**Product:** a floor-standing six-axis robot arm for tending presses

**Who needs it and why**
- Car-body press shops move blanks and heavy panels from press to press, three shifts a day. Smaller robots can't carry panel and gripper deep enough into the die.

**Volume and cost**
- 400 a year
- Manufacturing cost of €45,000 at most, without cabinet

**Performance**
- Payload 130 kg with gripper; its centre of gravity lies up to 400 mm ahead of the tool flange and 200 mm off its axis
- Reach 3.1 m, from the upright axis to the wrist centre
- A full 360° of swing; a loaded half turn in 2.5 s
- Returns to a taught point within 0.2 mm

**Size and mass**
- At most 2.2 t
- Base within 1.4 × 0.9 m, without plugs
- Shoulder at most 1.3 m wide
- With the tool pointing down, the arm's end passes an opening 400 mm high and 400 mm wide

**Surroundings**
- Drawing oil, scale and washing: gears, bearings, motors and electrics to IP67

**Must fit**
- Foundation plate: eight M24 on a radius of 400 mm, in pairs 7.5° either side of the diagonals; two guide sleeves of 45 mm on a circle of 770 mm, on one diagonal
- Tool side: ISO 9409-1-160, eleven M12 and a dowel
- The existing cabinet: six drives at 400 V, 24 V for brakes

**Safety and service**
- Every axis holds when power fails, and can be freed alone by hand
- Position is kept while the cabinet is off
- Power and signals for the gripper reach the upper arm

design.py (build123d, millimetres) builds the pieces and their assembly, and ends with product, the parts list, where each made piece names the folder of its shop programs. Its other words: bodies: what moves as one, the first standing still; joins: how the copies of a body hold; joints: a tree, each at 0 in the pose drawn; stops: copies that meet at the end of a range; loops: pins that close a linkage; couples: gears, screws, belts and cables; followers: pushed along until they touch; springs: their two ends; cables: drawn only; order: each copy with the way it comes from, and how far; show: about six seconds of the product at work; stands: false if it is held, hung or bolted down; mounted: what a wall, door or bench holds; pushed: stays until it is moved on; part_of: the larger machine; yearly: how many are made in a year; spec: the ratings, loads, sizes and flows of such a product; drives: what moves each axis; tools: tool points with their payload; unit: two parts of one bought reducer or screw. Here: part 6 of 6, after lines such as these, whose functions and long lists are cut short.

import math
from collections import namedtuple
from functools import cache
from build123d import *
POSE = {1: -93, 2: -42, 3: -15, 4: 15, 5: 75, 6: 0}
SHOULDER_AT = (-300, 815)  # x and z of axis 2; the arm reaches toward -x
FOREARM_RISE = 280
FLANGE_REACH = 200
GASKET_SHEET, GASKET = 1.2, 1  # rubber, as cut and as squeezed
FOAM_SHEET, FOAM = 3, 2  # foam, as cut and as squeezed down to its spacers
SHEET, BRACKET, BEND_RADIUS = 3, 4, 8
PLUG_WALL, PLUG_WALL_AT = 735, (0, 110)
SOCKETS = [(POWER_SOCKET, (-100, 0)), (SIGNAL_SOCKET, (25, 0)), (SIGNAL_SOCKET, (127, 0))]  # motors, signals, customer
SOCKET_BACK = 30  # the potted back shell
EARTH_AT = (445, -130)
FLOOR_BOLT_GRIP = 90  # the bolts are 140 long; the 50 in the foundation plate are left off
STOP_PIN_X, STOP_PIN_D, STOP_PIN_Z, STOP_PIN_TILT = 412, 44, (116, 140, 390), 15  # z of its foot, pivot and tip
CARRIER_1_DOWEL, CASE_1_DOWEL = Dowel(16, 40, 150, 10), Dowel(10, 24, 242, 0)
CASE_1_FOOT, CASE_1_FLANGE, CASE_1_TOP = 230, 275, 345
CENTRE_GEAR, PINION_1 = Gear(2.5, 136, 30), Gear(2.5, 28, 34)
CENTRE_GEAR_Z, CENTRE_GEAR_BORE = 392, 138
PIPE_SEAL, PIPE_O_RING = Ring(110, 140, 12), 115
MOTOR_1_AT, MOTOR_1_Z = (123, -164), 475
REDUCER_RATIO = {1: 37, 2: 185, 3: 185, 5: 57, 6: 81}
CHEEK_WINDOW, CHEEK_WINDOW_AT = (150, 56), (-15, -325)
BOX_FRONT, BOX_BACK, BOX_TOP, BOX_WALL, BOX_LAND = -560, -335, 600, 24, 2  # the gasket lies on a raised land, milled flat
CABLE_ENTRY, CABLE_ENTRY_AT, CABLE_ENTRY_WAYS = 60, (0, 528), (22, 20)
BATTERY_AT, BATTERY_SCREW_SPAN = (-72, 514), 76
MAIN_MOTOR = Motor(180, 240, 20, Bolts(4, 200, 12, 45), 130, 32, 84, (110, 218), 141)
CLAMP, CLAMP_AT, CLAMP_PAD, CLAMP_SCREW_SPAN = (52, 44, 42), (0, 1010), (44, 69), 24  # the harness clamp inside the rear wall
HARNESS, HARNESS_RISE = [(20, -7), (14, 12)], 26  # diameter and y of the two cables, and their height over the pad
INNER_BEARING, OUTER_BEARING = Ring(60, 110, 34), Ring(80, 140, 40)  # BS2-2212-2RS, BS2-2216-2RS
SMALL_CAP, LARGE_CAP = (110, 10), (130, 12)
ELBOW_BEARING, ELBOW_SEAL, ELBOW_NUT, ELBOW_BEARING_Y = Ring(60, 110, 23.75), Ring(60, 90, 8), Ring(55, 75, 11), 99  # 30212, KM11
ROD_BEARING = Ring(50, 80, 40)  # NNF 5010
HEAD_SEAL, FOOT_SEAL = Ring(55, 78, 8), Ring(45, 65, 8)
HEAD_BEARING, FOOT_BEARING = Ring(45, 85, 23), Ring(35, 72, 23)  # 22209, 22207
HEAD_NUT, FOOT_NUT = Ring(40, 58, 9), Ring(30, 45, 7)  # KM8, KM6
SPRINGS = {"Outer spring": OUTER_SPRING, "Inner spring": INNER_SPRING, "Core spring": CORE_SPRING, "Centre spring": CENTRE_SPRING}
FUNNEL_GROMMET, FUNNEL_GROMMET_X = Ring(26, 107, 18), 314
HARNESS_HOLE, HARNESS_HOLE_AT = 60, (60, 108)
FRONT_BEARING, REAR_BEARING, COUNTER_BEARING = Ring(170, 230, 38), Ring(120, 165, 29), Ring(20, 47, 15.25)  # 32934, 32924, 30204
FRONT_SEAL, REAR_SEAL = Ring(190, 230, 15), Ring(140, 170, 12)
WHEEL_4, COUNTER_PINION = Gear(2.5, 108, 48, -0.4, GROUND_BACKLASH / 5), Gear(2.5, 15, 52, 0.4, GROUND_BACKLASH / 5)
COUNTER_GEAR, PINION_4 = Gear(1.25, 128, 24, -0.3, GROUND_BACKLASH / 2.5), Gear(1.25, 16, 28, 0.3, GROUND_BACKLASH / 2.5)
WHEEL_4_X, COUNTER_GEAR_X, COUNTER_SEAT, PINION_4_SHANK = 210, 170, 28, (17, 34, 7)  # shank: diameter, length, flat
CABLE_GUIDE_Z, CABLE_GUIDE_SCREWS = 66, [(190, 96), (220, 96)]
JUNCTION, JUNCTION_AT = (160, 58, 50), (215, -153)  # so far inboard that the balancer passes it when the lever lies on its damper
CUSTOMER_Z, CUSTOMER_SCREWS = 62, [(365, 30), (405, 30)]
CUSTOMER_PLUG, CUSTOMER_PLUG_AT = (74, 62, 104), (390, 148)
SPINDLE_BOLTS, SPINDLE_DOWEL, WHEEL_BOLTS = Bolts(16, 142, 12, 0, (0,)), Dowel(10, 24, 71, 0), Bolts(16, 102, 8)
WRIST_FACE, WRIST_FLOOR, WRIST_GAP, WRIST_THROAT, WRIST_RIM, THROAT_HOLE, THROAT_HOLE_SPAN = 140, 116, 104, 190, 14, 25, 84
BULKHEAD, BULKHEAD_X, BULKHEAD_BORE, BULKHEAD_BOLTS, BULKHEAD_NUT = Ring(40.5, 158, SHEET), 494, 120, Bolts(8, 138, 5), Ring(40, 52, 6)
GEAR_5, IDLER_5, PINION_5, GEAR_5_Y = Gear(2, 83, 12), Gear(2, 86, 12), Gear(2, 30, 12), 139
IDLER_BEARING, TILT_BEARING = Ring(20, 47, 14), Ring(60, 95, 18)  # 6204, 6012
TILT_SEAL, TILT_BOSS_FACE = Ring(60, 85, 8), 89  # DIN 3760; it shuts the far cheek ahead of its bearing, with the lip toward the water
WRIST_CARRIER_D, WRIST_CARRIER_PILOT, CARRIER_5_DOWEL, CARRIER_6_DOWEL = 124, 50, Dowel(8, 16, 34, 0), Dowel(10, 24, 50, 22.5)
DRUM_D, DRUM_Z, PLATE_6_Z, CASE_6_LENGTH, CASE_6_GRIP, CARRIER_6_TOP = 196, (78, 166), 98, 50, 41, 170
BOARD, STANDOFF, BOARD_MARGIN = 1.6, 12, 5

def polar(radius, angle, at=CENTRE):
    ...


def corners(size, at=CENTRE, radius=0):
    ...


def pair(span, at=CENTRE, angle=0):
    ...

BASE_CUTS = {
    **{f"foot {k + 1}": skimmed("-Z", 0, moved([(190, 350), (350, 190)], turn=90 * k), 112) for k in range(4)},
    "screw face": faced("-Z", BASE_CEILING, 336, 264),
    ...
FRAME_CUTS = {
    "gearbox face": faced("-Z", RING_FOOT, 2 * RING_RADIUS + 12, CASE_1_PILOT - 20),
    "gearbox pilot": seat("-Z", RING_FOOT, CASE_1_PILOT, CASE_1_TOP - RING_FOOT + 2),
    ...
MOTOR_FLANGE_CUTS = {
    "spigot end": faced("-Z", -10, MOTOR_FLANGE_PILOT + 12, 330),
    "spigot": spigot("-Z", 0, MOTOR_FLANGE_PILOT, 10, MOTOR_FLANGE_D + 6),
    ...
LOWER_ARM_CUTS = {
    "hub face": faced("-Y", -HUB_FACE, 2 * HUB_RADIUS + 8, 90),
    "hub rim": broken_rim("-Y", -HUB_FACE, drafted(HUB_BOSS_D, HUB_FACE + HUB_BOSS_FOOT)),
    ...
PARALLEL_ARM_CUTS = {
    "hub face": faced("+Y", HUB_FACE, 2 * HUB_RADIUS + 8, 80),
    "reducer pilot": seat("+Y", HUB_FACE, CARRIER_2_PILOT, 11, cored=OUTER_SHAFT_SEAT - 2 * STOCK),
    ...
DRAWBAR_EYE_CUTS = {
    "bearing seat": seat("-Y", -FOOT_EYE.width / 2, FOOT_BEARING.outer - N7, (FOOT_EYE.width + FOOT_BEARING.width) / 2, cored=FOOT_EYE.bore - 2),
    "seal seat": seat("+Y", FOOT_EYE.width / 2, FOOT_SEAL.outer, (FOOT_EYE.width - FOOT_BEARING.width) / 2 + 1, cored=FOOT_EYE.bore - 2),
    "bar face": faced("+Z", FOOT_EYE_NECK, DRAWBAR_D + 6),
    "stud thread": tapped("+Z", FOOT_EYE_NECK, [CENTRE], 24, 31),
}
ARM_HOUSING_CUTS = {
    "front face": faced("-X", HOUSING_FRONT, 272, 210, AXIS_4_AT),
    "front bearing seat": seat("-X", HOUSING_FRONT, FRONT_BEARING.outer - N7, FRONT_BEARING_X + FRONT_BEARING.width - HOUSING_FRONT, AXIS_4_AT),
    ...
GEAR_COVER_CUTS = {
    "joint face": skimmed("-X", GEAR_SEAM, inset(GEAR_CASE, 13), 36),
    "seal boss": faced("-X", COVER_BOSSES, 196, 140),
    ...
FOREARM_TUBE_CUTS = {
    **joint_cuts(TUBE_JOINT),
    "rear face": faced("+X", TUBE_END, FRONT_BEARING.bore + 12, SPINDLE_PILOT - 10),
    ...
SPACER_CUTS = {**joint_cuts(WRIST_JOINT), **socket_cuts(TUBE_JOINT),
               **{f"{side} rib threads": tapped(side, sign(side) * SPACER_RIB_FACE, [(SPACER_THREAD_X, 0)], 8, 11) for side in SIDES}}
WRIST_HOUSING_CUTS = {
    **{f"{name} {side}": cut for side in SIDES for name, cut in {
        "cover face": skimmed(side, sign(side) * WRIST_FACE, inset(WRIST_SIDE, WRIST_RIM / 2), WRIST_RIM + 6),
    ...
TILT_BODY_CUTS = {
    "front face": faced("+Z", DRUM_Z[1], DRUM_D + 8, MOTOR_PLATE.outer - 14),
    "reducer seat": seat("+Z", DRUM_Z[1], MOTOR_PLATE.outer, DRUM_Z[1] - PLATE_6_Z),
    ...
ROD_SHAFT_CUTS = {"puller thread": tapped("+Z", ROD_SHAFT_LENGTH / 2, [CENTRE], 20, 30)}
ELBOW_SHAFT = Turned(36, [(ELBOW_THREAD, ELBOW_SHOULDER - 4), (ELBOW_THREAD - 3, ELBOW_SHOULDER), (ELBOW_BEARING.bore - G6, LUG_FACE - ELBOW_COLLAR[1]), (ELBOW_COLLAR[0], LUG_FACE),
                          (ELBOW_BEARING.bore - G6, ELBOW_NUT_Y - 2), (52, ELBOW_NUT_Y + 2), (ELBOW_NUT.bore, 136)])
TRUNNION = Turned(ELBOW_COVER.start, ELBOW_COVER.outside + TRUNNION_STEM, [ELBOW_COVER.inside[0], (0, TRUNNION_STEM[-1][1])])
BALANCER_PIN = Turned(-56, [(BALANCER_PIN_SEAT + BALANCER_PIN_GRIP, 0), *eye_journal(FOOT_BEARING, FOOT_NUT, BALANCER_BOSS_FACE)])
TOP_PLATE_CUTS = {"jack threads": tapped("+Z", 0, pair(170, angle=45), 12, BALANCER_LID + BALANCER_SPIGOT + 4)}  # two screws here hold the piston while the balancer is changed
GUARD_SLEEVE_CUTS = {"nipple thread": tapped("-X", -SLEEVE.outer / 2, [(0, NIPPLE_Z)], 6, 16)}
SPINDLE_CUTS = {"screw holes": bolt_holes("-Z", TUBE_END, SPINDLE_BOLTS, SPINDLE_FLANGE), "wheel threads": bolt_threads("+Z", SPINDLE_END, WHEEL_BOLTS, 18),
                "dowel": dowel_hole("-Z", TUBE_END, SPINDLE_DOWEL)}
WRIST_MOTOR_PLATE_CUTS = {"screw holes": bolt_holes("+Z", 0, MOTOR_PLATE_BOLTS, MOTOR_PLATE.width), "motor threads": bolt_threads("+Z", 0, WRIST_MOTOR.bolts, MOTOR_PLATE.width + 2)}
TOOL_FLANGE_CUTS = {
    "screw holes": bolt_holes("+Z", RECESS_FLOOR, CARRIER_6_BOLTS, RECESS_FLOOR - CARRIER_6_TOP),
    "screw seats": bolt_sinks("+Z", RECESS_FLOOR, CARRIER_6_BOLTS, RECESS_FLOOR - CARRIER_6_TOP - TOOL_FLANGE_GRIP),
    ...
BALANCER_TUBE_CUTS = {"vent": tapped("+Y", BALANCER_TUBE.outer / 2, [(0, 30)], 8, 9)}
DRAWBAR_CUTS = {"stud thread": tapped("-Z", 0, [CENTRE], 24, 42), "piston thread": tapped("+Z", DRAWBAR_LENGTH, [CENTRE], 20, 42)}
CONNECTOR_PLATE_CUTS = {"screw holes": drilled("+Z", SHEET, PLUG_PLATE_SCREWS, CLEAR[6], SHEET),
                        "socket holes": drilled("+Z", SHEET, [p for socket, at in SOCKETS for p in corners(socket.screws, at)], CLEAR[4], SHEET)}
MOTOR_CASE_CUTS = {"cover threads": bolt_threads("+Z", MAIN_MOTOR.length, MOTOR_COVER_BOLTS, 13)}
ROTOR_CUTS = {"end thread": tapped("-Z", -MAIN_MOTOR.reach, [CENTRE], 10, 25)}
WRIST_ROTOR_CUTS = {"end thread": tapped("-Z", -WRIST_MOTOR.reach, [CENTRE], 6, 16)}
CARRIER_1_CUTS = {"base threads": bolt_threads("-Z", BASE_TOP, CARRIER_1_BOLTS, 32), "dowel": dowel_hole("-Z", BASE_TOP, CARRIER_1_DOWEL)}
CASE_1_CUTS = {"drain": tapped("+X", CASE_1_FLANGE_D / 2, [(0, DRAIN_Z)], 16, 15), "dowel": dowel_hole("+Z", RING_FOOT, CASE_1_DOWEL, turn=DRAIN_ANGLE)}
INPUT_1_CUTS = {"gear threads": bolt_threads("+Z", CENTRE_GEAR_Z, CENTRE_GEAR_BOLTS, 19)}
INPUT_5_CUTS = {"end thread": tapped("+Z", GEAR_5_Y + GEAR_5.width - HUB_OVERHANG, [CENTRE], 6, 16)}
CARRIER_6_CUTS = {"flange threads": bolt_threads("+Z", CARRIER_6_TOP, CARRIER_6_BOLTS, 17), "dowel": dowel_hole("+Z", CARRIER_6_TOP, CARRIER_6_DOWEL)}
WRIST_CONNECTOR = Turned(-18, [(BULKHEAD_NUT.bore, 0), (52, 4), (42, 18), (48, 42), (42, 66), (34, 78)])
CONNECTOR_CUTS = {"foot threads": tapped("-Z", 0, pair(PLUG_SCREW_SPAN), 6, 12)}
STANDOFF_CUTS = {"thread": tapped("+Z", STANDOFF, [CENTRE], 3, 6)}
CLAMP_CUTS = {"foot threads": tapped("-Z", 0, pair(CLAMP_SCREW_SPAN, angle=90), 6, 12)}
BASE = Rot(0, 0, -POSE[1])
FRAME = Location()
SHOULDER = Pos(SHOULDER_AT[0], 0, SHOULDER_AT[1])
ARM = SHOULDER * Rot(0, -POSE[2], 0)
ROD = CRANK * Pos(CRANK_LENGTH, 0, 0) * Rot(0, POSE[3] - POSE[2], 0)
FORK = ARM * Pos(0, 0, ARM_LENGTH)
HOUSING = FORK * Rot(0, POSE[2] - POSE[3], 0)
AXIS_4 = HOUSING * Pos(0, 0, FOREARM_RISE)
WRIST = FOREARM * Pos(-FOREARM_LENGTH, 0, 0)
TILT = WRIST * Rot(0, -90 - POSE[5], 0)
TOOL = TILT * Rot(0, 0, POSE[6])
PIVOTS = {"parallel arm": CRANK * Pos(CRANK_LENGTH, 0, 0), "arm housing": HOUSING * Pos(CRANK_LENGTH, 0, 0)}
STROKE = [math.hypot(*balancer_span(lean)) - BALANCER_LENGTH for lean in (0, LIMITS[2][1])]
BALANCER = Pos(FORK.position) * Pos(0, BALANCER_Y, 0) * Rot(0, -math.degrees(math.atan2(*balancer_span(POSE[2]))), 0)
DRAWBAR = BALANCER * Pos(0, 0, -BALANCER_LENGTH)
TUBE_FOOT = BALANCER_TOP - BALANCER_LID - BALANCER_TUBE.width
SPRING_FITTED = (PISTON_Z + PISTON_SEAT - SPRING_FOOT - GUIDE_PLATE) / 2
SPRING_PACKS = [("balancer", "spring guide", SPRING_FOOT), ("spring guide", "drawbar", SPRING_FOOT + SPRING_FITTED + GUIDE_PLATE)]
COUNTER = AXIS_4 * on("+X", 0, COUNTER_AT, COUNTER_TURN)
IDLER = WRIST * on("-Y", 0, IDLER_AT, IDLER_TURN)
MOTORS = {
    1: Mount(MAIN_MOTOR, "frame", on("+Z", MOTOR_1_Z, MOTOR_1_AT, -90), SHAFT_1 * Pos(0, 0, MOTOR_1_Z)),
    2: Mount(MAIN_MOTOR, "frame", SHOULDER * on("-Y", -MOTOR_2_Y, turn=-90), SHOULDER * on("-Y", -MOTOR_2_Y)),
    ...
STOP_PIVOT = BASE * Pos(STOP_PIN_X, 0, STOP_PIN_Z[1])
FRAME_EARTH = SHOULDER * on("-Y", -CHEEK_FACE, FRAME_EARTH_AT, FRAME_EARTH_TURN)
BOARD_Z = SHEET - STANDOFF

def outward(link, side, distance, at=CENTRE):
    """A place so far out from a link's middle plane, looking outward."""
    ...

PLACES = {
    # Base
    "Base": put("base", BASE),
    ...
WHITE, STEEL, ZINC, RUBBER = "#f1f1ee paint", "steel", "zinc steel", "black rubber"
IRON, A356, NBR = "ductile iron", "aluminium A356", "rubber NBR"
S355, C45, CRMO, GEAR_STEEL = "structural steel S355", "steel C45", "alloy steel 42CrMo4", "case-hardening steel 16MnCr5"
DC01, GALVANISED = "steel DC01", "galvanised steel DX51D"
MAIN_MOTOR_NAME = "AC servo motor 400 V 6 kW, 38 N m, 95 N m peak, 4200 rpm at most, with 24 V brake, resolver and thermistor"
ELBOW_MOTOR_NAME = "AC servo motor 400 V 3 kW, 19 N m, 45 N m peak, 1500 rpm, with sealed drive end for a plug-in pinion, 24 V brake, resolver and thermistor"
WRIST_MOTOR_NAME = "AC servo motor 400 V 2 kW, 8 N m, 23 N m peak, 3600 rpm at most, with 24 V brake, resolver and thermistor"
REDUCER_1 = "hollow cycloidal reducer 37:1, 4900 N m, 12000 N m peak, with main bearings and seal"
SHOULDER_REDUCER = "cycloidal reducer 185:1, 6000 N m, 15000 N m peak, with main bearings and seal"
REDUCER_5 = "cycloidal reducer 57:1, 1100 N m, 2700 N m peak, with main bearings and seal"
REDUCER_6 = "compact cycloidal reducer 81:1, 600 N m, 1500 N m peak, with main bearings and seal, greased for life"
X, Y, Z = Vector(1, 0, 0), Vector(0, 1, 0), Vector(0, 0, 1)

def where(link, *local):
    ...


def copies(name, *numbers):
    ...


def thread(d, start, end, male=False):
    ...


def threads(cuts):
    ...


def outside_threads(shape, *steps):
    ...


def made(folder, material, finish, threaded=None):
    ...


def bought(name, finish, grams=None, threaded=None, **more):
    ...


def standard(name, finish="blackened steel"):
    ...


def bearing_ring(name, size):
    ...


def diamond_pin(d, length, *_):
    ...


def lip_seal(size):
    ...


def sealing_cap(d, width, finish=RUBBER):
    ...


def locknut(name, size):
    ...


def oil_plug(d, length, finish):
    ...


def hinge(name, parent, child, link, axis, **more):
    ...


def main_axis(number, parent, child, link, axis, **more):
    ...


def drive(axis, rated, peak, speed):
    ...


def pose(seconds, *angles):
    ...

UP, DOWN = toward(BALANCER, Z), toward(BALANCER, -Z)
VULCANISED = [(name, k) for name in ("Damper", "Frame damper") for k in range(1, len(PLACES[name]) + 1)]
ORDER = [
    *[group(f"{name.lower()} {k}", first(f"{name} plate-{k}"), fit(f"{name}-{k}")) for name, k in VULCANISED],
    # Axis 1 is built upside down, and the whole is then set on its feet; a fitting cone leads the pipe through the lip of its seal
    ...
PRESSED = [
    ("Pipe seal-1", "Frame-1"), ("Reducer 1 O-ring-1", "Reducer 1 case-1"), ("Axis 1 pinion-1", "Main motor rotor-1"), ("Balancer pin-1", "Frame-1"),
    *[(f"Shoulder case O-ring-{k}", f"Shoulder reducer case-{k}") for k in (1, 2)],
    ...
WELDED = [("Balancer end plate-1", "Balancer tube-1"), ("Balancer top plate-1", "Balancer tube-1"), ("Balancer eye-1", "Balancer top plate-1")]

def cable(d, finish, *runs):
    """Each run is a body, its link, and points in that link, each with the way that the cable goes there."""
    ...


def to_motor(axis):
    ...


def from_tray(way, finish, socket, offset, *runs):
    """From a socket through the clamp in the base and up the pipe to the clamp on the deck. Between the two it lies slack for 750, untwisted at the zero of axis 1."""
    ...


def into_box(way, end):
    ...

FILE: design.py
def round_cheek(way, shift=0):
    """Out through the window of a cheek, and up to the end of its motor."""
    x, z = SHOULDER_AT[0] + CHEEK_WINDOW_AT[0] + shift, SHOULDER_AT[1] + CHEEK_WINDOW_AT[1]
    return "frame", FRAME, (*OVER_PIPE[way], -1, way * 0.3, -0.1), (x + 40, way * 165, z, -0.2, way, 0), (x + 25, way * 290, z - 4, 0, way, -0.1), (x + 15, way * 490, z + 70, 0, way * 0.6, 1)


def up_the_arm(y):
    """Through the axes of shoulder and elbow, with its slack in a bow below the clamp, and out through the lug of the arm housing."""
    held = [(CLAMP_PAD[0] - HARNESS_RISE, y, z, 0, 0, 1) for _, z in pair(CLAMP[1] + 10, CLAMP_AT, 90)]
    return [("frame", FRAME, (-190, y, 575, -1, 0, 0.25), (-290, y, 700, -0.1, 0, 1)),
            ("lower arm", ARM, (-24, y, 140, -0.25, 0, 1), (-140, y, 470, 0, 0, 1), (0, y, 880, 0.4, 0, 1), *held),
            ("arm housing", HOUSING, (52, y + 8, 28, -0.1, 0, 1), (HARNESS_HOLE_AT[0] - 2, -66, HARNESS_HOLE_AT[1] + y, 0, -1, 0.1), (66, -112 - y / 2, 104 + y, 0.5, -1, -0.15),
             (JUNCTION_FRONT, JUNCTION_AT[1], JUNCTION_Z + y, 1, 0, 0))]


def service_loop(radius, rise):
    """One slack turn round axis 5 under the far cover, which winds and unwinds as the wrist tilts."""
    turn = [(polar(radius, 90 * k + 90), polar(1, 90 * k + 180), WRIST_FACE - 10 + rise * k / 3) for k in range(4)]
    return [(x, y, z, dx, 0, dz) for (x, z), (dx, dz), y in turn]


PALE = "light grey plastic"
JUNCTION_FRONT, JUNCTION_REAR, JUNCTION_Z = JUNCTION_AT[0] - JUNCTION[0] / 2, JUNCTION_AT[0] + JUNCTION[0] / 2, CABLE_GUIDE_Z + BRACKET + JUNCTION[2] / 2
BOARD_X, ENTRY_WAYS = BOX_FRONT - FOAM - BOARD_Z + BOARD, corners(CABLE_ENTRY_WAYS, CABLE_ENTRY_AT)
SOCKET_END, OVER_PIPE = PLUG_WALL + SHEET - SOCKET_BACK, {way: (-90, way * 48, 540) for way in (-1, 1)}
WRIST_PLUG_X, WRIST_BRANCH_X = (BULKHEAD_X + GASKET + BULKHEAD.width + z for z in (WRIST_CONNECTOR.outside[-1][1], WRIST_CONNECTOR.start))
CABLES = [
    # Power, brake and resolver cores of motors 1, 2 and 3
    from_tray("motor 1", PALE, 0, -24, ("frame", FRAME, (-10, -110, 530, -0.2, -1, 0), (-20, -245, 570, 0, -0.6, 1), (62, -336, 686, 1, 0, 0.25)), to_motor(1)),
    from_tray("motor 2", PALE, 0, -4, round_cheek(-1), to_motor(2)),
    from_tray("motor 3", PALE, 0, 42, round_cheek(1), to_motor(3)),
    # Serial link and 24 V to the measurement board, brake supply to the release board, and the battery's lead
    from_tray("link", RUBBER, 1, -12, into_box(ENTRY_WAYS[0], (-30, 498))),
    from_tray("brakes", RUBBER, 1, 12, into_box(ENTRY_WAYS[1], (50, 498))),
    cable(4, "red plastic", ("frame", FRAME, (BOX_BACK - BOX_WALL - 30, *BATTERY_AT, -1, 0, 0), (BOARD_X, -90, 526, -1, 0, 0))),
    # Resolver cores from the measurement board and brake cores from the release board join the harness over the pipe
    *[cable(10, RUBBER, ("frame", FRAME, (BOARD_X, start, 534, 1, 0, 0), (BOX_BACK - 30, y, z, 1, 0, 0), (-220, y, z, 1, 0, 0), (*OVER_PIPE[math.copysign(1, y)], 1, 0, 0.1))) for start, (y, z) in zip((50, -40), ENTRY_WAYS[2:])],
    # Upper harness for motors 4 to 6, and the customer's cable
    *[from_tray(way, RUBBER, socket, offset, *up_the_arm(y)) for way, (_, y), socket, offset in zip(("upper arm", "customer"), HARNESS, (0, 2), (19, 0))],
    # Both lie in a protective sleeve where they enter the lower arm, and where they leave it
    cable(40, RUBBER, ("frame", FRAME, (-290, 1, 700, -0.1, 0, 1)), ("lower arm", ARM, (-24, 1, 140, -0.25, 0, 1))),
    cable(48, RUBBER, ("lower arm", ARM, (CLAMP_PAD[0] - HARNESS_RISE, 2, CLAMP_AT[1] + CLAMP[1] / 2, 0, 0, 1)), ("arm housing", HOUSING, (52, 9, 28, -0.1, 0, 1))),
    cable(12, PALE, ("arm housing", HOUSING, (JUNCTION_FRONT, JUNCTION_AT[1] - 12, JUNCTION_Z, -1, -0.1, 0), (-30, -160, 100, -1, 0.1, -0.15), (-272, -154, 58, -1, 0, -0.1), (-316, -162, 94, 0, -0.35, 1), (-276, -180, 130, 1, -0.25, -0.1), (-130, -198, 110, 1, 0, 0)), to_motor(4)),
    cable(14, RUBBER, ("arm housing", HOUSING, (JUNCTION_REAR, JUNCTION_AT[1] + 10, JUNCTION_Z + 10, 1, 0.3, 0), (333, -77, 118, -0.1, 1, 0.1), (286, 30, 118, -0.35, 1, 0), (272, 104, 116, 0.1, 1, 0),
                       (CUSTOMER_PLUG_AT[0] - CUSTOMER_PLUG[0] / 2 - 30, CUSTOMER_PLUG_AT[1], CUSTOMER_Z + CUSTOMER_PLUG[2] / 2, 1, 0, 0))),
    # The wrist's cable loops into the rear opening, and twists over the length of the forearm
    cable(26, RUBBER, ("arm housing", HOUSING, (JUNCTION_REAR, JUNCTION_AT[1] - 6, JUNCTION_Z - 6, 1, 0, -0.1), (430, -130, 100, 0.7, 0.6, 0.35), (466, -50, 200, -0.1, 0.45, 1), (390, -6, FOREARM_RISE - 8, -1, 0.2, 0.3),
                       (FUNNEL_GROMMET_X + FUNNEL_GROMMET.width, 0, FOREARM_RISE, -1, 0, 0)), ("forearm", WRIST, (WRIST_PLUG_X, 0, 0, -1, 0, 0))),
    cable(10, RUBBER, ("forearm", WRIST, (WRIST_BRANCH_X, 6, -7, -1, 0, 0), (400, 62, -7, -1, 0.8, 0)), to_motor(5)),
    # Motor 6's lead goes through the journal and down beside the motor to its plug under the cap
    cable(10, RUBBER, ("forearm", WRIST, (WRIST_BRANCH_X, 6, 7, -1, 0, 0), (410, 50, 14, -1, 0.8, 0.1), (335, 100, 22, -1, 0.5, 0), (215, 132, 28, -1, 0, 0.3),
                       *service_loop(72, 20), (35, 151, 46, -1, 0, 0), (0, 141, 15, -0.1, -0.75, -1), (0, 116, 0, 0, -1, 0)),
          ("tilt", TILT, (0, 88, 6, 0, -1, 0), (0, 57, -25, 0, 0, -1), (0, 57, -80, 0, 0, -1), (0, 27, -110, 0, -1, 0)), to_motor(6)),
    # Protective earth from the power socket to the base, and from the case of motor 1 to the frame
    cable(8, RUBBER, ("frame", FRAME_EARTH, (21, 0, 4, 1, 0, 0)), ("frame", FRAME, (-110, -286, 515, 1, 0, -0.3), (MOTOR_1_AT[0] - MAIN_MOTOR.frame / 2, -222, MOTOR_1_Z + 10, 1, 0.5, 0))),
    cable(5, "#7fb32a plastic", ("base", BASE, (SOCKET_END, SOCKETS[0][1][0] - 45, PLUG_WALL_AT[1], -1, 0, 0), (EARTH_AT[0] + 21, EARTH_AT[1], BASE_CUTS["earth thread"].level - 3.2, -1, 0, 0))),
]

product = {
    "name": "Six-axis press-tending robot, 130 kg at 3.1 m",
    "yearly": 400,
    "pieces": {
        # Base
        "Base": made("base", IRON, WHITE, threads(BASE_CUTS)),
        "Floor washer": bought("washer 25 x 44 x 4", "blackened steel"),
        "Floor bolt": bought("foundation screw M24 grade 8.8, 140 long", "blackened steel", threaded=[thread(24, (0, 0, -40), (0, 0, -FLOOR_BOLT_GRIP), True)], hosted=True),
        "Drain plug": oil_plug(16, 12, "blackened steel"),
        "Stop pin": made("stop_pin", CRMO, WHITE),
        "Stop pin screw": standard("ISO4762 M16x90"),
        "Sync bracket": made("sync_bracket", S355, "zinc steel"),
        "Sync bracket screw": standard("ISO4762 M8x16"),
        "Tray cover": made("tray_cover", DC01, WHITE),
        "Tray cover screw": standard("ISO4762 M6x12", ZINC),
        "Connector plate": made("connector_plate", GALVANISED, ZINC, threads(CONNECTOR_PLATE_CUTS)),
        "Connector plate screw": standard("ISO4762 M6x12", ZINC),
        "Power socket": bought("keyed modular bulkhead socket, size 24B, 690 V, 10 poles of 70 A, 8 poles of 16 A and earth, IP67, with flange seal and potted back shell", "aluminium", 560),
        "Signal socket": bought("keyed heavy-duty bulkhead socket, size 10B, 10 poles and earth, 500 V 16 A, IP67, with flange seal and potted back shell", "aluminium", 280),
        "Socket screw": standard("ISO4762 M4x14", ZINC),
        "Socket nut": standard("ISO10511 M4", ZINC),
        "Earth lug": bought("tinned ring terminal M6 for 6 mm2", ZINC, material="copper"),
        "Earth screw": standard("ISO4762 M6x10", ZINC),
        "Cable pipe": made("cable_pipe", S355, STEEL),
        "Base clamp": bought("rubber-lined row clamp for seven cables, 10 to 20", "black plastic", 300),
        "Base clamp screw": standard("ISO4762 M6x45", ZINC),
        # Axis 1
        "Reducer 1 carrier": bought(REDUCER_1, WHITE, 88000, threads(CARRIER_1_CUTS)),
        "Reducer 1 case": bought(REDUCER_1, WHITE, 60000, threads(CASE_1_CUTS)),
        "Reducer 1 input": bought(REDUCER_1, STEEL, 8000, threads(INPUT_1_CUTS)),
        "Reducer 1 O-ring": standard("ORING 442x5", RUBBER),
        "Pipe O-ring": standard("ORING 115x3", RUBBER),
        "Filler plug": oil_plug(16, 12, ZINC),
        "Breather": bought("gearbox breather M16 with baffle, oil-repellent membrane and sealing ring, IP67", ZINC, threaded=[thread(16, (0, 0, 0), (0, 0, -12), True)]),
        "Base screw": standard("ISO4762 M16x60"),
        "Carrier dowel": diamond_pin(*CARRIER_1_DOWEL),
        "Centre gear": made("centre_gear", GEAR_STEEL, STEEL),
        "Centre gear screw": standard("ISO4762 M10x45"),
        "Frame": made("frame", IRON, WHITE, threads(FRAME_CUTS)),
        "Frame screw": standard("ISO4762 M12x60", WHITE),
        "Case dowel": diamond_pin(*CASE_1_DOWEL),
        "Pipe seal": lip_seal(PIPE_SEAL),
        "Deck clamp": bought("rubber-lined split cable entry plate for seven cables, 10 to 20", "black plastic", 420),
        "Deck clamp screw": standard("ISO4762 M6x20", ZINC),
        "Axis 1 pinion": made("axis_1_pinion", GEAR_STEEL, STEEL),
        "Pinion washer": bought("shaft end washer 10.5 x 40 x 4", STEEL),
        "Pinion screw": standard("ISO4762 M10x25"),
        # Motors
        "Main motor case": bought(MAIN_MOTOR_NAME, WHITE, 7000, threads(MOTOR_CASE_CUTS)),
        "Main motor stator": bought(MAIN_MOTOR_NAME, "copper", 10500),
        "Main motor rotor": bought(MAIN_MOTOR_NAME, STEEL, 6000, threads(ROTOR_CUTS)),
        "Main motor brake": bought(MAIN_MOTOR_NAME, "blackened steel", 2800),
        "Main motor resolver": bought(MAIN_MOTOR_NAME, "brass", 250),
        "Main motor bearing": bought(MAIN_MOTOR_NAME, STEEL, 200),
        "Elbow motor case": bought(ELBOW_MOTOR_NAME, WHITE, 3300),
        "Elbow motor stator": bought(ELBOW_MOTOR_NAME, "copper", 5200),
        "Elbow motor rotor": bought(ELBOW_MOTOR_NAME, STEEL, 3300),
        "Elbow motor brake": bought(ELBOW_MOTOR_NAME, "blackened steel", 1400),
        "Elbow motor resolver": bought(ELBOW_MOTOR_NAME, "brass", 220),
        "Elbow motor bearing": bought(ELBOW_MOTOR_NAME, STEEL, 150),
        "Elbow motor roller bearing": bought(ELBOW_MOTOR_NAME, STEEL, 300),
        "Wrist motor case": bought(WRIST_MOTOR_NAME, WHITE, 1700),
        "Wrist motor stator": bought(WRIST_MOTOR_NAME, "copper", 2500),
        "Wrist motor rotor": bought(WRIST_MOTOR_NAME, STEEL, 1400, threads(WRIST_ROTOR_CUTS)),
        "Wrist motor brake": bought(WRIST_MOTOR_NAME, "blackened steel", 700),
        "Wrist motor resolver": bought(WRIST_MOTOR_NAME, "brass", 180),
        "Wrist motor bearing": bought(WRIST_MOTOR_NAME, STEEL, 60),
        "Main motor O-ring": standard("ORING 141x3", RUBBER),
        "Elbow motor O-ring": standard("ORING 115x3", RUBBER),
        "Wrist motor O-ring": standard("ORING 85x3", RUBBER),
        "Main motor screw": standard("ISO4762 M12x40", WHITE),
        "Elbow motor screw": standard("ISO4762 M8x25", WHITE),
        "Wrist motor screw": standard("ISO4762 M6x20"),
        "Motor cover gasket": made("motor_cover_gasket", NBR, RUBBER),
        "Motor cover": made("motor_cover", A356, WHITE),
        "Motor cover screw": standard("ISO4762 M5x30", ZINC),
        # Axes 2 and 3
        "Shoulder reducer case": bought(SHOULDER_REDUCER, STEEL, 18000),
        "Shoulder reducer carrier": bought(SHOULDER_REDUCER, STEEL, 52000),
        "Shoulder reducer input": bought(SHOULDER_REDUCER, STEEL, 1500),
        "Input gear screw": standard("ISO4762 M10x30"),
        "Shoulder case O-ring": standard("ORING 304x4", RUBBER),
        "Shoulder carrier O-ring": standard("ORING 245x3", RUBBER),
        "Shoulder case screw": standard("ISO4762 M12x50"),
        "Shoulder carrier screw": standard("ISO4762 M16x130"),
        "Motor flange": made("motor_flange", IRON, WHITE, threads(MOTOR_FLANGE_CUTS)),
        "Motor flange O-ring": standard("ORING 379x4", RUBBER),
        "Motor flange screw": standard("ISO4762 M10x30", WHITE),
        "Oil plug": oil_plug(16, 12, ZINC),
        "Lower arm": made("lower_arm", IRON, WHITE, threads(LOWER_ARM_CUTS)),
        "Parallel arm": made("parallel_arm", IRON, WHITE, threads(PARALLEL_ARM_CUTS)),
        "Inner shaft": made("inner_shaft", CRMO, STEEL),
        "Outer shaft": made("outer_shaft", CRMO, STEEL),
        "Small crank bearing inner": bearing_ring("sealed spherical roller bearing BS2-2212-2RS", INNER_BEARING),
        "Small crank bearing outer": bearing_ring("sealed spherical roller bearing BS2-2212-2RS", INNER_BEARING),
        "Large crank bearing inner": bearing_ring("sealed spherical roller bearing BS2-2216-2RS", OUTER_BEARING),
        "Large crank bearing outer": bearing_ring("sealed spherical roller bearing BS2-2216-2RS", OUTER_BEARING),
        "Protective washer": made("protective_washer", DC01, STEEL),
        "Crank retaining ring": bought("circlip DIN 471 60 x 2", "blackened steel", flexible=True, material="spring steel"),
        "Small cap": sealing_cap(*SMALL_CAP),
        "Large cap": sealing_cap(*LARGE_CAP),
        "Damper": made("damper", "rubber NR", RUBBER),
        "Damper plate": made("damper_plate", S355, "blackened steel"),
        "Frame damper": made("frame_damper", "rubber NR", RUBBER),
        "Frame damper plate": made("frame_damper_plate", S355, "blackened steel"),
        "Damper screw": standard("ISO4762 M6x16"),
        "Harness clamp": bought("rubber-lined twin cable clamp, 20 and 14, on a tapped steel foot", "black plastic", 190, threads(CLAMP_CUTS)),
        "Clamp screw": standard("ISO4762 M6x35", ZINC),
        # Boards
        "Cable grommet": bought("slit rubber grommet 60 for four cables of 10", RUBBER, material=NBR),
        "Board cover gasket": made("board_cover_gasket", "foam", RUBBER),
        "Cover spacer": bought("spacer washer 6.4 x 12 x 2", ZINC),
        "Board cover": made("board_cover", DC01, WHITE),
        "Board cover screw": standard("ISO4762 M6x16", ZINC),
        "Button cap": bought("rubber boot for a push button, panel hole 13", RUBBER, material=NBR),
        "Guard spacer": bought("spacer sleeve 6.4 x 12 x 5", ZINC),
        "Button guard": made("button_guard", DC01, WHITE),
        "Guard screw": standard("ISO4762 M6x25", ZINC),
        "Standoff": bought("blind self-clinching standoff M3 x 12", ZINC, threaded=threads(STANDOFF_CUTS)),
        "Measurement board": made("measurement_board", "FR4", "green plastic"),
        "Brake release board": made("brake_release_board", "FR4", "green plastic"),
        "Board screw": standard("ISO4762 M3x6", ZINC),
        "Battery": bought("primary battery pack 7.2 V with fuse and keyed plug", "blue plastic", 180),
        "Battery screw": standard("ISO4762 M4x12", ZINC),
        # Elbow and parallel rod
        "Arm housing": made("arm_housing", IRON, WHITE, threads(ARM_HOUSING_CUTS)),
        "Elbow shaft": made("elbow_shaft", CRMO, STEEL, outside_threads(ELBOW_SHAFT, 0, -1)),
        "Elbow seal": lip_seal(ELBOW_SEAL),
        "Elbow bearing inner": bearing_ring("taper roller bearing 30212", ELBOW_BEARING),
        "Elbow bearing outer": bearing_ring("taper roller bearing 30212", ELBOW_BEARING),
        "Elbow locknut": locknut("KM11", ELBOW_NUT),
        "Elbow cover": made("elbow_cover", S355, WHITE),
        "Balancer trunnion": made("balancer_trunnion", CRMO, WHITE, outside_threads(TRUNNION, -1)),
        "Elbow cover screw": standard("ISO4762 M10x25", WHITE),
        "Parallel rod": made("parallel_rod", IRON, WHITE),
        "Rod bearing inner": bearing_ring("sealed roller bearing NNF 5010", ROD_BEARING),
        "Rod bearing outer": bearing_ring("sealed roller bearing NNF 5010", ROD_BEARING),
        "Thrust washer": made("thrust_washer", C45, STEEL),
        "Cover washer": made("cover_washer", C45, STEEL),
        "Rod shaft": made("rod_shaft", CRMO, STEEL, threads(ROD_SHAFT_CUTS)),
        "Lock screw": standard("ISO4026 M10x30"),
        # Balancer
        "Balancer pin": made("balancer_pin", CRMO, STEEL, outside_threads(BALANCER_PIN, -1)),
        "Balancer eye": made("balancer_eye", "cast steel", WHITE),
        "Balancer top plate": made("balancer_top_plate", S355, WHITE, threads(TOP_PLATE_CUTS)),
        "Balancer tube": made("balancer_tube", S355, WHITE, threads(BALANCER_TUBE_CUTS)),
        "Balancer vent": bought("membrane vent plug M8, IP67", ZINC, threaded=[thread(8, (0, 0, 0), (0, 0, -5), True)]),
        "Balancer end plate": made("balancer_end_plate", S355, WHITE),
        "Drawbar bush": made("drawbar_bush", "phosphor bronze", "bronze"),
        "Guard sleeve": made("guard_sleeve", "aluminium 6061-T6", "black paint", threads(GUARD_SLEEVE_CUTS)),
        "Wiper": bought("double-lip wiper seal 50 x 60 x 7", RUBBER, material=NBR),
        "Grease nipple": bought("grease nipple DIN 71412 A M6", ZINC, threaded=[thread(6, (0, 0, 0), (0, 0, -5), True)]),
        "Drawbar": made("drawbar", "hardened shaft steel", "chrome", threads(DRAWBAR_CUTS)),
        "Piston": made("piston", S355, STEEL),
        "Guide ring": bought("split piston guide ring of PTFE-filled fabric laminate, 9.7 x 2.5", "brown plastic", flexible=True, material="phenolic laminate"),
        "Piston screw": standard("ISO4762 M20x45"),
        "Spring guide": made("spring_guide", "cast iron", "cast iron"),
        "Outer spring": made("outer_spring", "spring steel", "blackened steel"),
        "Inner spring": made("inner_spring", "spring steel", "blackened steel"),
        "Core spring": made("core_spring", "spring steel", "blackened steel"),
        "Centre spring": made("centre_spring", "spring steel", "blackened steel"),
        "Drawbar stud": bought("stud M24 x 60 grade 10.9", STEEL, threaded=[thread(24, (0, 0, 0), (0, 0, -60), True)]),
        "Drawbar eye": made("drawbar_eye", IRON, WHITE, threads(DRAWBAR_EYE_CUTS)),
        "Head bearing inner": bearing_ring("spherical roller bearing 22209", HEAD_BEARING),
        "Head bearing outer": bearing_ring("spherical roller bearing 22209", HEAD_BEARING),
        "Foot bearing inner": bearing_ring("spherical roller bearing 22207", FOOT_BEARING),
        "Foot bearing outer": bearing_ring("spherical roller bearing 22207", FOOT_BEARING),
        "Head seal": lip_seal(HEAD_SEAL),
        "Foot seal": lip_seal(FOOT_SEAL),
        "Jack hole plug": standard("ISO4026 M12x12"),
        "Head locknut": locknut("KM8", HEAD_NUT),
        "Foot locknut": locknut("KM6", FOOT_NUT),
        "Head cap": sealing_cap(HEAD_BEARING.outer, 10, WHITE),
        "Foot cap": sealing_cap(FOOT_BEARING.outer, 9, WHITE),
        # Axis 4
        "Forearm tube": made("forearm_tube", IRON, WHITE, threads(FOREARM_TUBE_CUTS)),
        "Forearm spindle": made("forearm_spindle", S355, STEEL, threads(SPINDLE_CUTS)),
        "Spindle screw": standard("ISO4762 M12x40"),
        "Spindle dowel": diamond_pin(*SPINDLE_DOWEL),
        "Front seal": lip_seal(FRONT_SEAL),
        "Front bearing inner": bearing_ring("taper roller bearing 32934", FRONT_BEARING),
        "Front bearing outer": bearing_ring("taper roller bearing 32934", FRONT_BEARING),
        "Rear bearing inner": bearing_ring("taper roller bearing 32924", REAR_BEARING),
        "Rear bearing outer": bearing_ring("taper roller bearing 32924", REAR_BEARING),
        "Setting ring": made("setting_ring", S355, STEEL),
        "Axis 4 wheel": made("axis_4_wheel", GEAR_STEEL, STEEL),
        "Wheel screw": standard("ISO4762 M8x35"),
        "Countershaft": made("countershaft", GEAR_STEEL, STEEL),
        "Parallel key": bought("parallel key DIN 6885 A 8 x 7 x 32", STEEL),
        "Counter gear": made("counter_gear", GEAR_STEEL, STEEL),
        "Counter bearing inner": bearing_ring("taper roller bearing 30204", COUNTER_BEARING),
        "Counter bearing outer": bearing_ring("taper roller bearing 30204", COUNTER_BEARING),
        "Counter shim": bought("shim washer DIN 988 37 x 47 x 0.5", STEEL),
        "Axis 4 pinion": made("axis_4_pinion", GEAR_STEEL, STEEL),
        "Gear cover dowel": standard("ISO2338 8x24", STEEL),
        "Gear cover diamond dowel": diamond_pin(8, 24),
        "Gear cover": made("gear_cover", A356, WHITE, threads(GEAR_COVER_CUTS)),
        "Rear seal": lip_seal(REAR_SEAL),
        "Gear cover screw": standard("ISO4762 M8x30", WHITE),
        "Cover plug": oil_plug(10, 8, ZINC),
        "Funnel grommet": bought("slit rubber sealing plug for a bore of 100 and a cable of 26", RUBBER, material=NBR),
        "Cable guide": made("cable_guide", S355, WHITE),
        "Connector bracket": made("connector_bracket", S355, WHITE),
        "Bracket screw": standard("ISO4762 M8x16", ZINC),
        "Harness connector": bought("keyed harness connector in a protective sleeve, 690 V 16 A", "black plastic", 450, threads(CONNECTOR_CUTS)),
        "Customer connector": bought("keyed customer socket for power and signals, 250 V 5 A", "black plastic", 600, threads(CONNECTOR_CUTS)),
        "Connector screw": standard("ISO4762 M6x12", ZINC),
        "Spacer": made("spacer", IRON, WHITE, threads(SPACER_CUTS)),
        "Forearm dowel": standard("ISO2338 10x24", STEEL),
        "Forearm screw": standard("ISO4762 M12x45", ZINC),
        # Axis 5
        "Wrist housing": made("wrist_housing", IRON, WHITE, threads(WRIST_HOUSING_CUTS)),
        "Throat cap": sealing_cap(THROAT_HOLE, 7),
        "Wrist oil plug": bought("sealed taper plug DIN 906 M10", ZINC, threaded=[thread(10, (0, 0, 0), (0, 0, -8), True)]),
        "Bulkhead gasket": made("bulkhead_gasket", NBR, RUBBER),
        "Bulkhead": made("bulkhead", GALVANISED, ZINC),
        "Bulkhead screw": standard("ISO4762 M5x12", ZINC),
        "Wrist connector": bought("keyed bulkhead connector M40 with its plug and seal, 28 poles, 630 V 16 A, IP67", "aluminium", 280, outside_threads(WRIST_CONNECTOR, 0)),
        "Wrist connector nut": locknut("M40 x 1.5", BULKHEAD_NUT),
        "Wrist motor plate": made("wrist_motor_plate", S355, STEEL, threads(WRIST_MOTOR_PLATE_CUTS)),
        "Motor plate screw": standard("ISO4762 M6x25"),
        "Axis 5 pinion": made("axis_5_pinion", GEAR_STEEL, STEEL),
        "Idler pin": made("idler_pin", CRMO, STEEL),
        "Idler bearing inner": bearing_ring("ball bearing 6204", IDLER_BEARING),
        "Idler bearing outer": bearing_ring("ball bearing 6204", IDLER_BEARING),
        "Idler gear": made("idler_gear", GEAR_STEEL, STEEL),
        "Idler gear circlip": bought("circlip DIN 472 47 x 1.75", "blackened steel", flexible=True, material="spring steel"),
        "Idler retaining ring": bought("circlip DIN 471 20 x 1.2", "blackened steel", flexible=True, material="spring steel"),
        "Axis 5 gear": made("axis_5_gear", GEAR_STEEL, STEEL),
        "Reducer 5 case": bought(REDUCER_5, STEEL, 3300),
        "Reducer 5 carrier": bought(REDUCER_5, STEEL, 7100),
        "Reducer 5 input": bought(REDUCER_5, STEEL, 400, threads(INPUT_5_CUTS)),
        "Gear washer": bought("countersunk shaft end washer 6.6 x 28 x 4", STEEL),
        "Gear screw": standard("ISO10642 M6x16"),
        "Reducer 5 case screw": standard("ISO4762 M8x25"),
        "Reducer 5 carrier screw": standard("ISO4762 M10x70"),
        "Reducer 5 dowel": diamond_pin(*CARRIER_5_DOWEL),
        "Tilt seal": lip_seal(TILT_SEAL),
        "Tilt bearing inner": bearing_ring("sealed ball bearing 6012", TILT_BEARING),
        "Tilt bearing outer": bearing_ring("sealed ball bearing 6012", TILT_BEARING),
        "Tilt journal": made("tilt_journal", C45, STEEL),
        "Journal screw": standard("ISO4762 M6x45"),
        "Wrist cover O-ring": bought("O-ring of cord 2 and 1330 round, laid in the cover's groove", RUBBER, material=NBR),
        "Wrist cover": made("wrist_cover", A356, WHITE),
        "Wrist cover screw": standard("ISO4762 M5x20"),
        # Axis 6
        "Tilt body": made("tilt_body", IRON, WHITE, threads(TILT_BODY_CUTS)),
        "Tilt cap gasket": made("tilt_cap_gasket", NBR, RUBBER),
        "Tilt cap": made("tilt_cap", A356, WHITE),
        "Tilt cap screw": standard("ISO4762 M5x16", ZINC),
        "Reducer 6 case": bought(REDUCER_6, "blackened steel", 3400),
        "Reducer 6 carrier": bought(REDUCER_6, "blackened steel", 5000, threads(CARRIER_6_CUTS)),
        "Reducer 6 input": bought(REDUCER_6, STEEL, 190),
        "Reducer 6 screw": standard("ISO4762 M6x65"),
        "Tool flange": made("tool_flange", CRMO, "blackened steel", threads(TOOL_FLANGE_CUTS)),
        "Tool flange screw": standard("ISO4762 M10x25"),
        "Tool flange dowel": diamond_pin(*CARRIER_6_DOWEL),
    },
    "bodies": {body: [copy for name, places in PLACES.items() for copy, (own, _) in zip(copies(name), places) if own == body]
               for body in dict.fromkeys(body for places in PLACES.values() for body, _ in places)},
    "joins": [[*joined, "press"] for joined in PRESSED] + [[*joined, "weld"] for joined in WELDED] + [[f"{name}-{k}", f"{name} plate-{k}", "overmould"] for name, k in VULCANISED],

    "joints": [
        main_axis(1, "base", "frame", Pos(0, 0, CASE_1_FLANGE), Z),
        hinge("stop pin", "base", "stop pin", STOP_PIVOT, X, range=[-STOP_PIN_TILT, STOP_PIN_TILT]),
        # The parallelogram's angle stays between 20 and 160 degrees, so axes 2 and 3 each have their whole range with the other near its middle
        main_axis(2, "frame", "lower arm", SHOULDER, -Y, after={"axis 3": 21 - POSE[3]}),
        main_axis(3, "frame", "parallel arm", SHOULDER, -Y, after={"axis 2": 50 - POSE[2]}),
        hinge("elbow", "lower arm", "arm housing", FORK, -Y),
        hinge("rod", "parallel arm", "rod", ROD, -Y),
        main_axis(4, "arm housing", "forearm", AXIS_4, X),
        main_axis(5, "forearm", "tilt", WRIST, -Y),
        main_axis(6, "tilt", "tool flange", TILT * Pos(0, 0, CARRIER_6_TOP), Z),
        hinge("balancer", "lower arm", "balancer", BALANCER, -Y),
        {"name": "drawbar", "type": "slide", "on": "balancer", "moves": "drawbar", "at": where(BALANCER, 0, 0, TUBE_FOOT), "axis": DOWN, "range": STROKE},
        {"name": "spring guide", "type": "turn-slide", "on": "drawbar", "moves": "spring guide", "at": where(PLACES["Spring guide"][0][1]), "axis": UP, "range": [end / 2 for end in STROKE]},
        *[hinge(f"rotor {axis}", m.body, f"rotor {axis}", m.rotor, Z) for axis, m in MOTORS.items()],
        hinge("centre gear", "frame", "centre gear", Pos(0, 0, CENTRE_GEAR_Z), Z),
        hinge("countershaft", "arm housing", "countershaft", COUNTER * Pos(0, 0, WHEEL_4_X), Z),
        hinge("input 5", "forearm", "input 5", outward(WRIST, "-Y", GEAR_5_Y), Z),
        hinge("idler", "forearm", "idler", IDLER * Pos(0, 0, GEAR_5_Y), Z),
    ],
    "followers": [{"joint": "stop pin", "between": ["Stop pin-1", "Frame-1"], "pushed": True}],
    "stops": [{"joint": "stop pin", "at": way * STOP_PIN_TILT, "between": ["Stop pin-1", "Base-1"]} for way in (-1, 1)],
    "loops": [
        {"between": ["rod", "arm housing"], "at": where(PIVOTS["arm housing"]), "axis": list(Y)},
        {"between": ["drawbar", "frame"], "at": where(DRAWBAR), "axis": list(Y)},
    ],
    "couples": [
        {"follows": "centre gear", "drive": "axis 1", "ratio": REDUCER_RATIO[1], "between": ["Reducer 1 input-1", "Reducer 1 carrier-1"], "unit": True},
        {"follows": "rotor 1", "drive": "centre gear", "ratio": -CENTRE_GEAR.teeth / PINION_1.teeth, "between": ["Axis 1 pinion-1", "Centre gear-1"]},
        {"follows": "rotor 2", "drive": "axis 2", "ratio": REDUCER_RATIO[2], "between": ["Shoulder reducer input-1", "Shoulder reducer carrier-1"], "unit": True},
        {"follows": "rotor 3", "drive": "axis 3", "ratio": -REDUCER_RATIO[3], "between": ["Shoulder reducer input-2", "Shoulder reducer carrier-2"], "unit": True},
        {"follows": "countershaft", "drive": "axis 4", "ratio": -WHEEL_4.teeth / COUNTER_PINION.teeth, "between": ["Countershaft-1", "Axis 4 wheel-1"]},
        {"follows": "rotor 4", "drive": "countershaft", "ratio": COUNTER_GEAR.teeth / PINION_4.teeth, "between": ["Axis 4 pinion-1", "Counter gear-1"]},
        {"follows": "input 5", "drive": "axis 5", "ratio": REDUCER_RATIO[5], "between": ["Reducer 5 input-1", "Reducer 5 carrier-1"], "unit": True},
        {"follows": "idler", "drive": "input 5", "ratio": -GEAR_5.teeth / IDLER_5.teeth, "between": ["Idler gear-1", "Axis 5 gear-1"]},
        {"follows": "rotor 5", "drive": "idler", "ratio": IDLER_5.teeth / PINION_5.teeth, "between": ["Axis 5 pinion-1", "Idler gear-1"]},
        {"follows": "rotor 6", "drive": "axis 6", "ratio": -REDUCER_RATIO[6], "between": ["Reducer 6 input-1", "Reducer 6 carrier-1"], "unit": True},
        # This is no gearing: two like spring packs in series keep the guide half way between them
        {"follows": "spring guide.slide", "drive": "drawbar", "ratio": 0.5, "between": ["Spring guide-1", "Outer spring-2"]},
    ],
    "springs": [{"copy": f"{name}-{k}", "from": [lower, where(BALANCER, 0, 0, z - spring.step)], "to": [upper, where(BALANCER, 0, 0, z - spring.step + SPRING_FITTED)]}
                for name, spring in SPRINGS.items() for k, (lower, upper, z) in enumerate(SPRING_PACKS, 1)],
    # Motor torque x ratio x 0.85 for a cycloidal reducer, or x 0.96 for the spur gears of axis 4, and no more than the gearing bears
    # Each drive's current is limited to its peak torque
    "drives": [drive(1, 4900, 12000, 110), drive(2, 5950, 14900, 130), drive(3, 5950, 14900, 130), drive(4, 1050, 2400, 150), drive(5, 1040, 2000, 120), drive(6, 550, 1400, 240)],
    "tools": [{"on": "Tool flange-1", "at": where(TOOL, 0, 0, FLANGE_REACH), "payload_kg": 130}],
    # Rails, all from the cabinet, which holds their fuses, the six drives, the brake outputs, the contactors and the two-channel stop buttons that cut them:
    #   400 V three-phase from drives 1 to 3, 27 A (68 A peak) each on 6 mm2, and from drives 4 to 6, 6 A (16 A peak) each on 1.5 mm2: socket 1, motor cables
    #   protective earth: socket 1, a core to each motor's case, and 6 mm2 to the lugs on base and frame
    #   24 V, 5 A for the brakes: socket 2, brake release board, then a pair of cores in each motor's cable; a stop opens its contacts, each coil empties into a 30 V clamp, and the springs apply the brakes
    #   24 V, 0.3 A and the RS-485 link: socket 2, measurement board with its 9 V step-down module, then three screened pairs to each resolver; the six thermistors lie in one loop to socket 2
    #   7.2 V, 5 mA from the battery to the measurement board, which goes on pulsing the resolvers and counting turns while the cabinet is off
    #   250 V, 5 A and signals for the customer's gripper: socket 3, harness connector, customer connector
    "cables": CABLES,
    "order": ORDER,
    "show": [pose(1.4, -93, 40, 25, 0, 65, 0), pose(0.8, -93, 0, 5, 0, 85, 0), pose(1.7, 90, -10, 0, 120, 30, 180), pose(1.2, 90, 50, 40, 0, 50, 180),
             pose(0.8, 90, -10, 0, 0, 90, 180), pose(1.7, *POSE.values())],
    "stands": False,
    "mounted": ["Base-1"],
    "part_of": "press line, whose foundation plate takes the floor bolts",
    "spec": {"grams": 1910000, "volts": 400, "ip": 67, "mates": [["Tool flange-1", "PCD 160"]]},
}
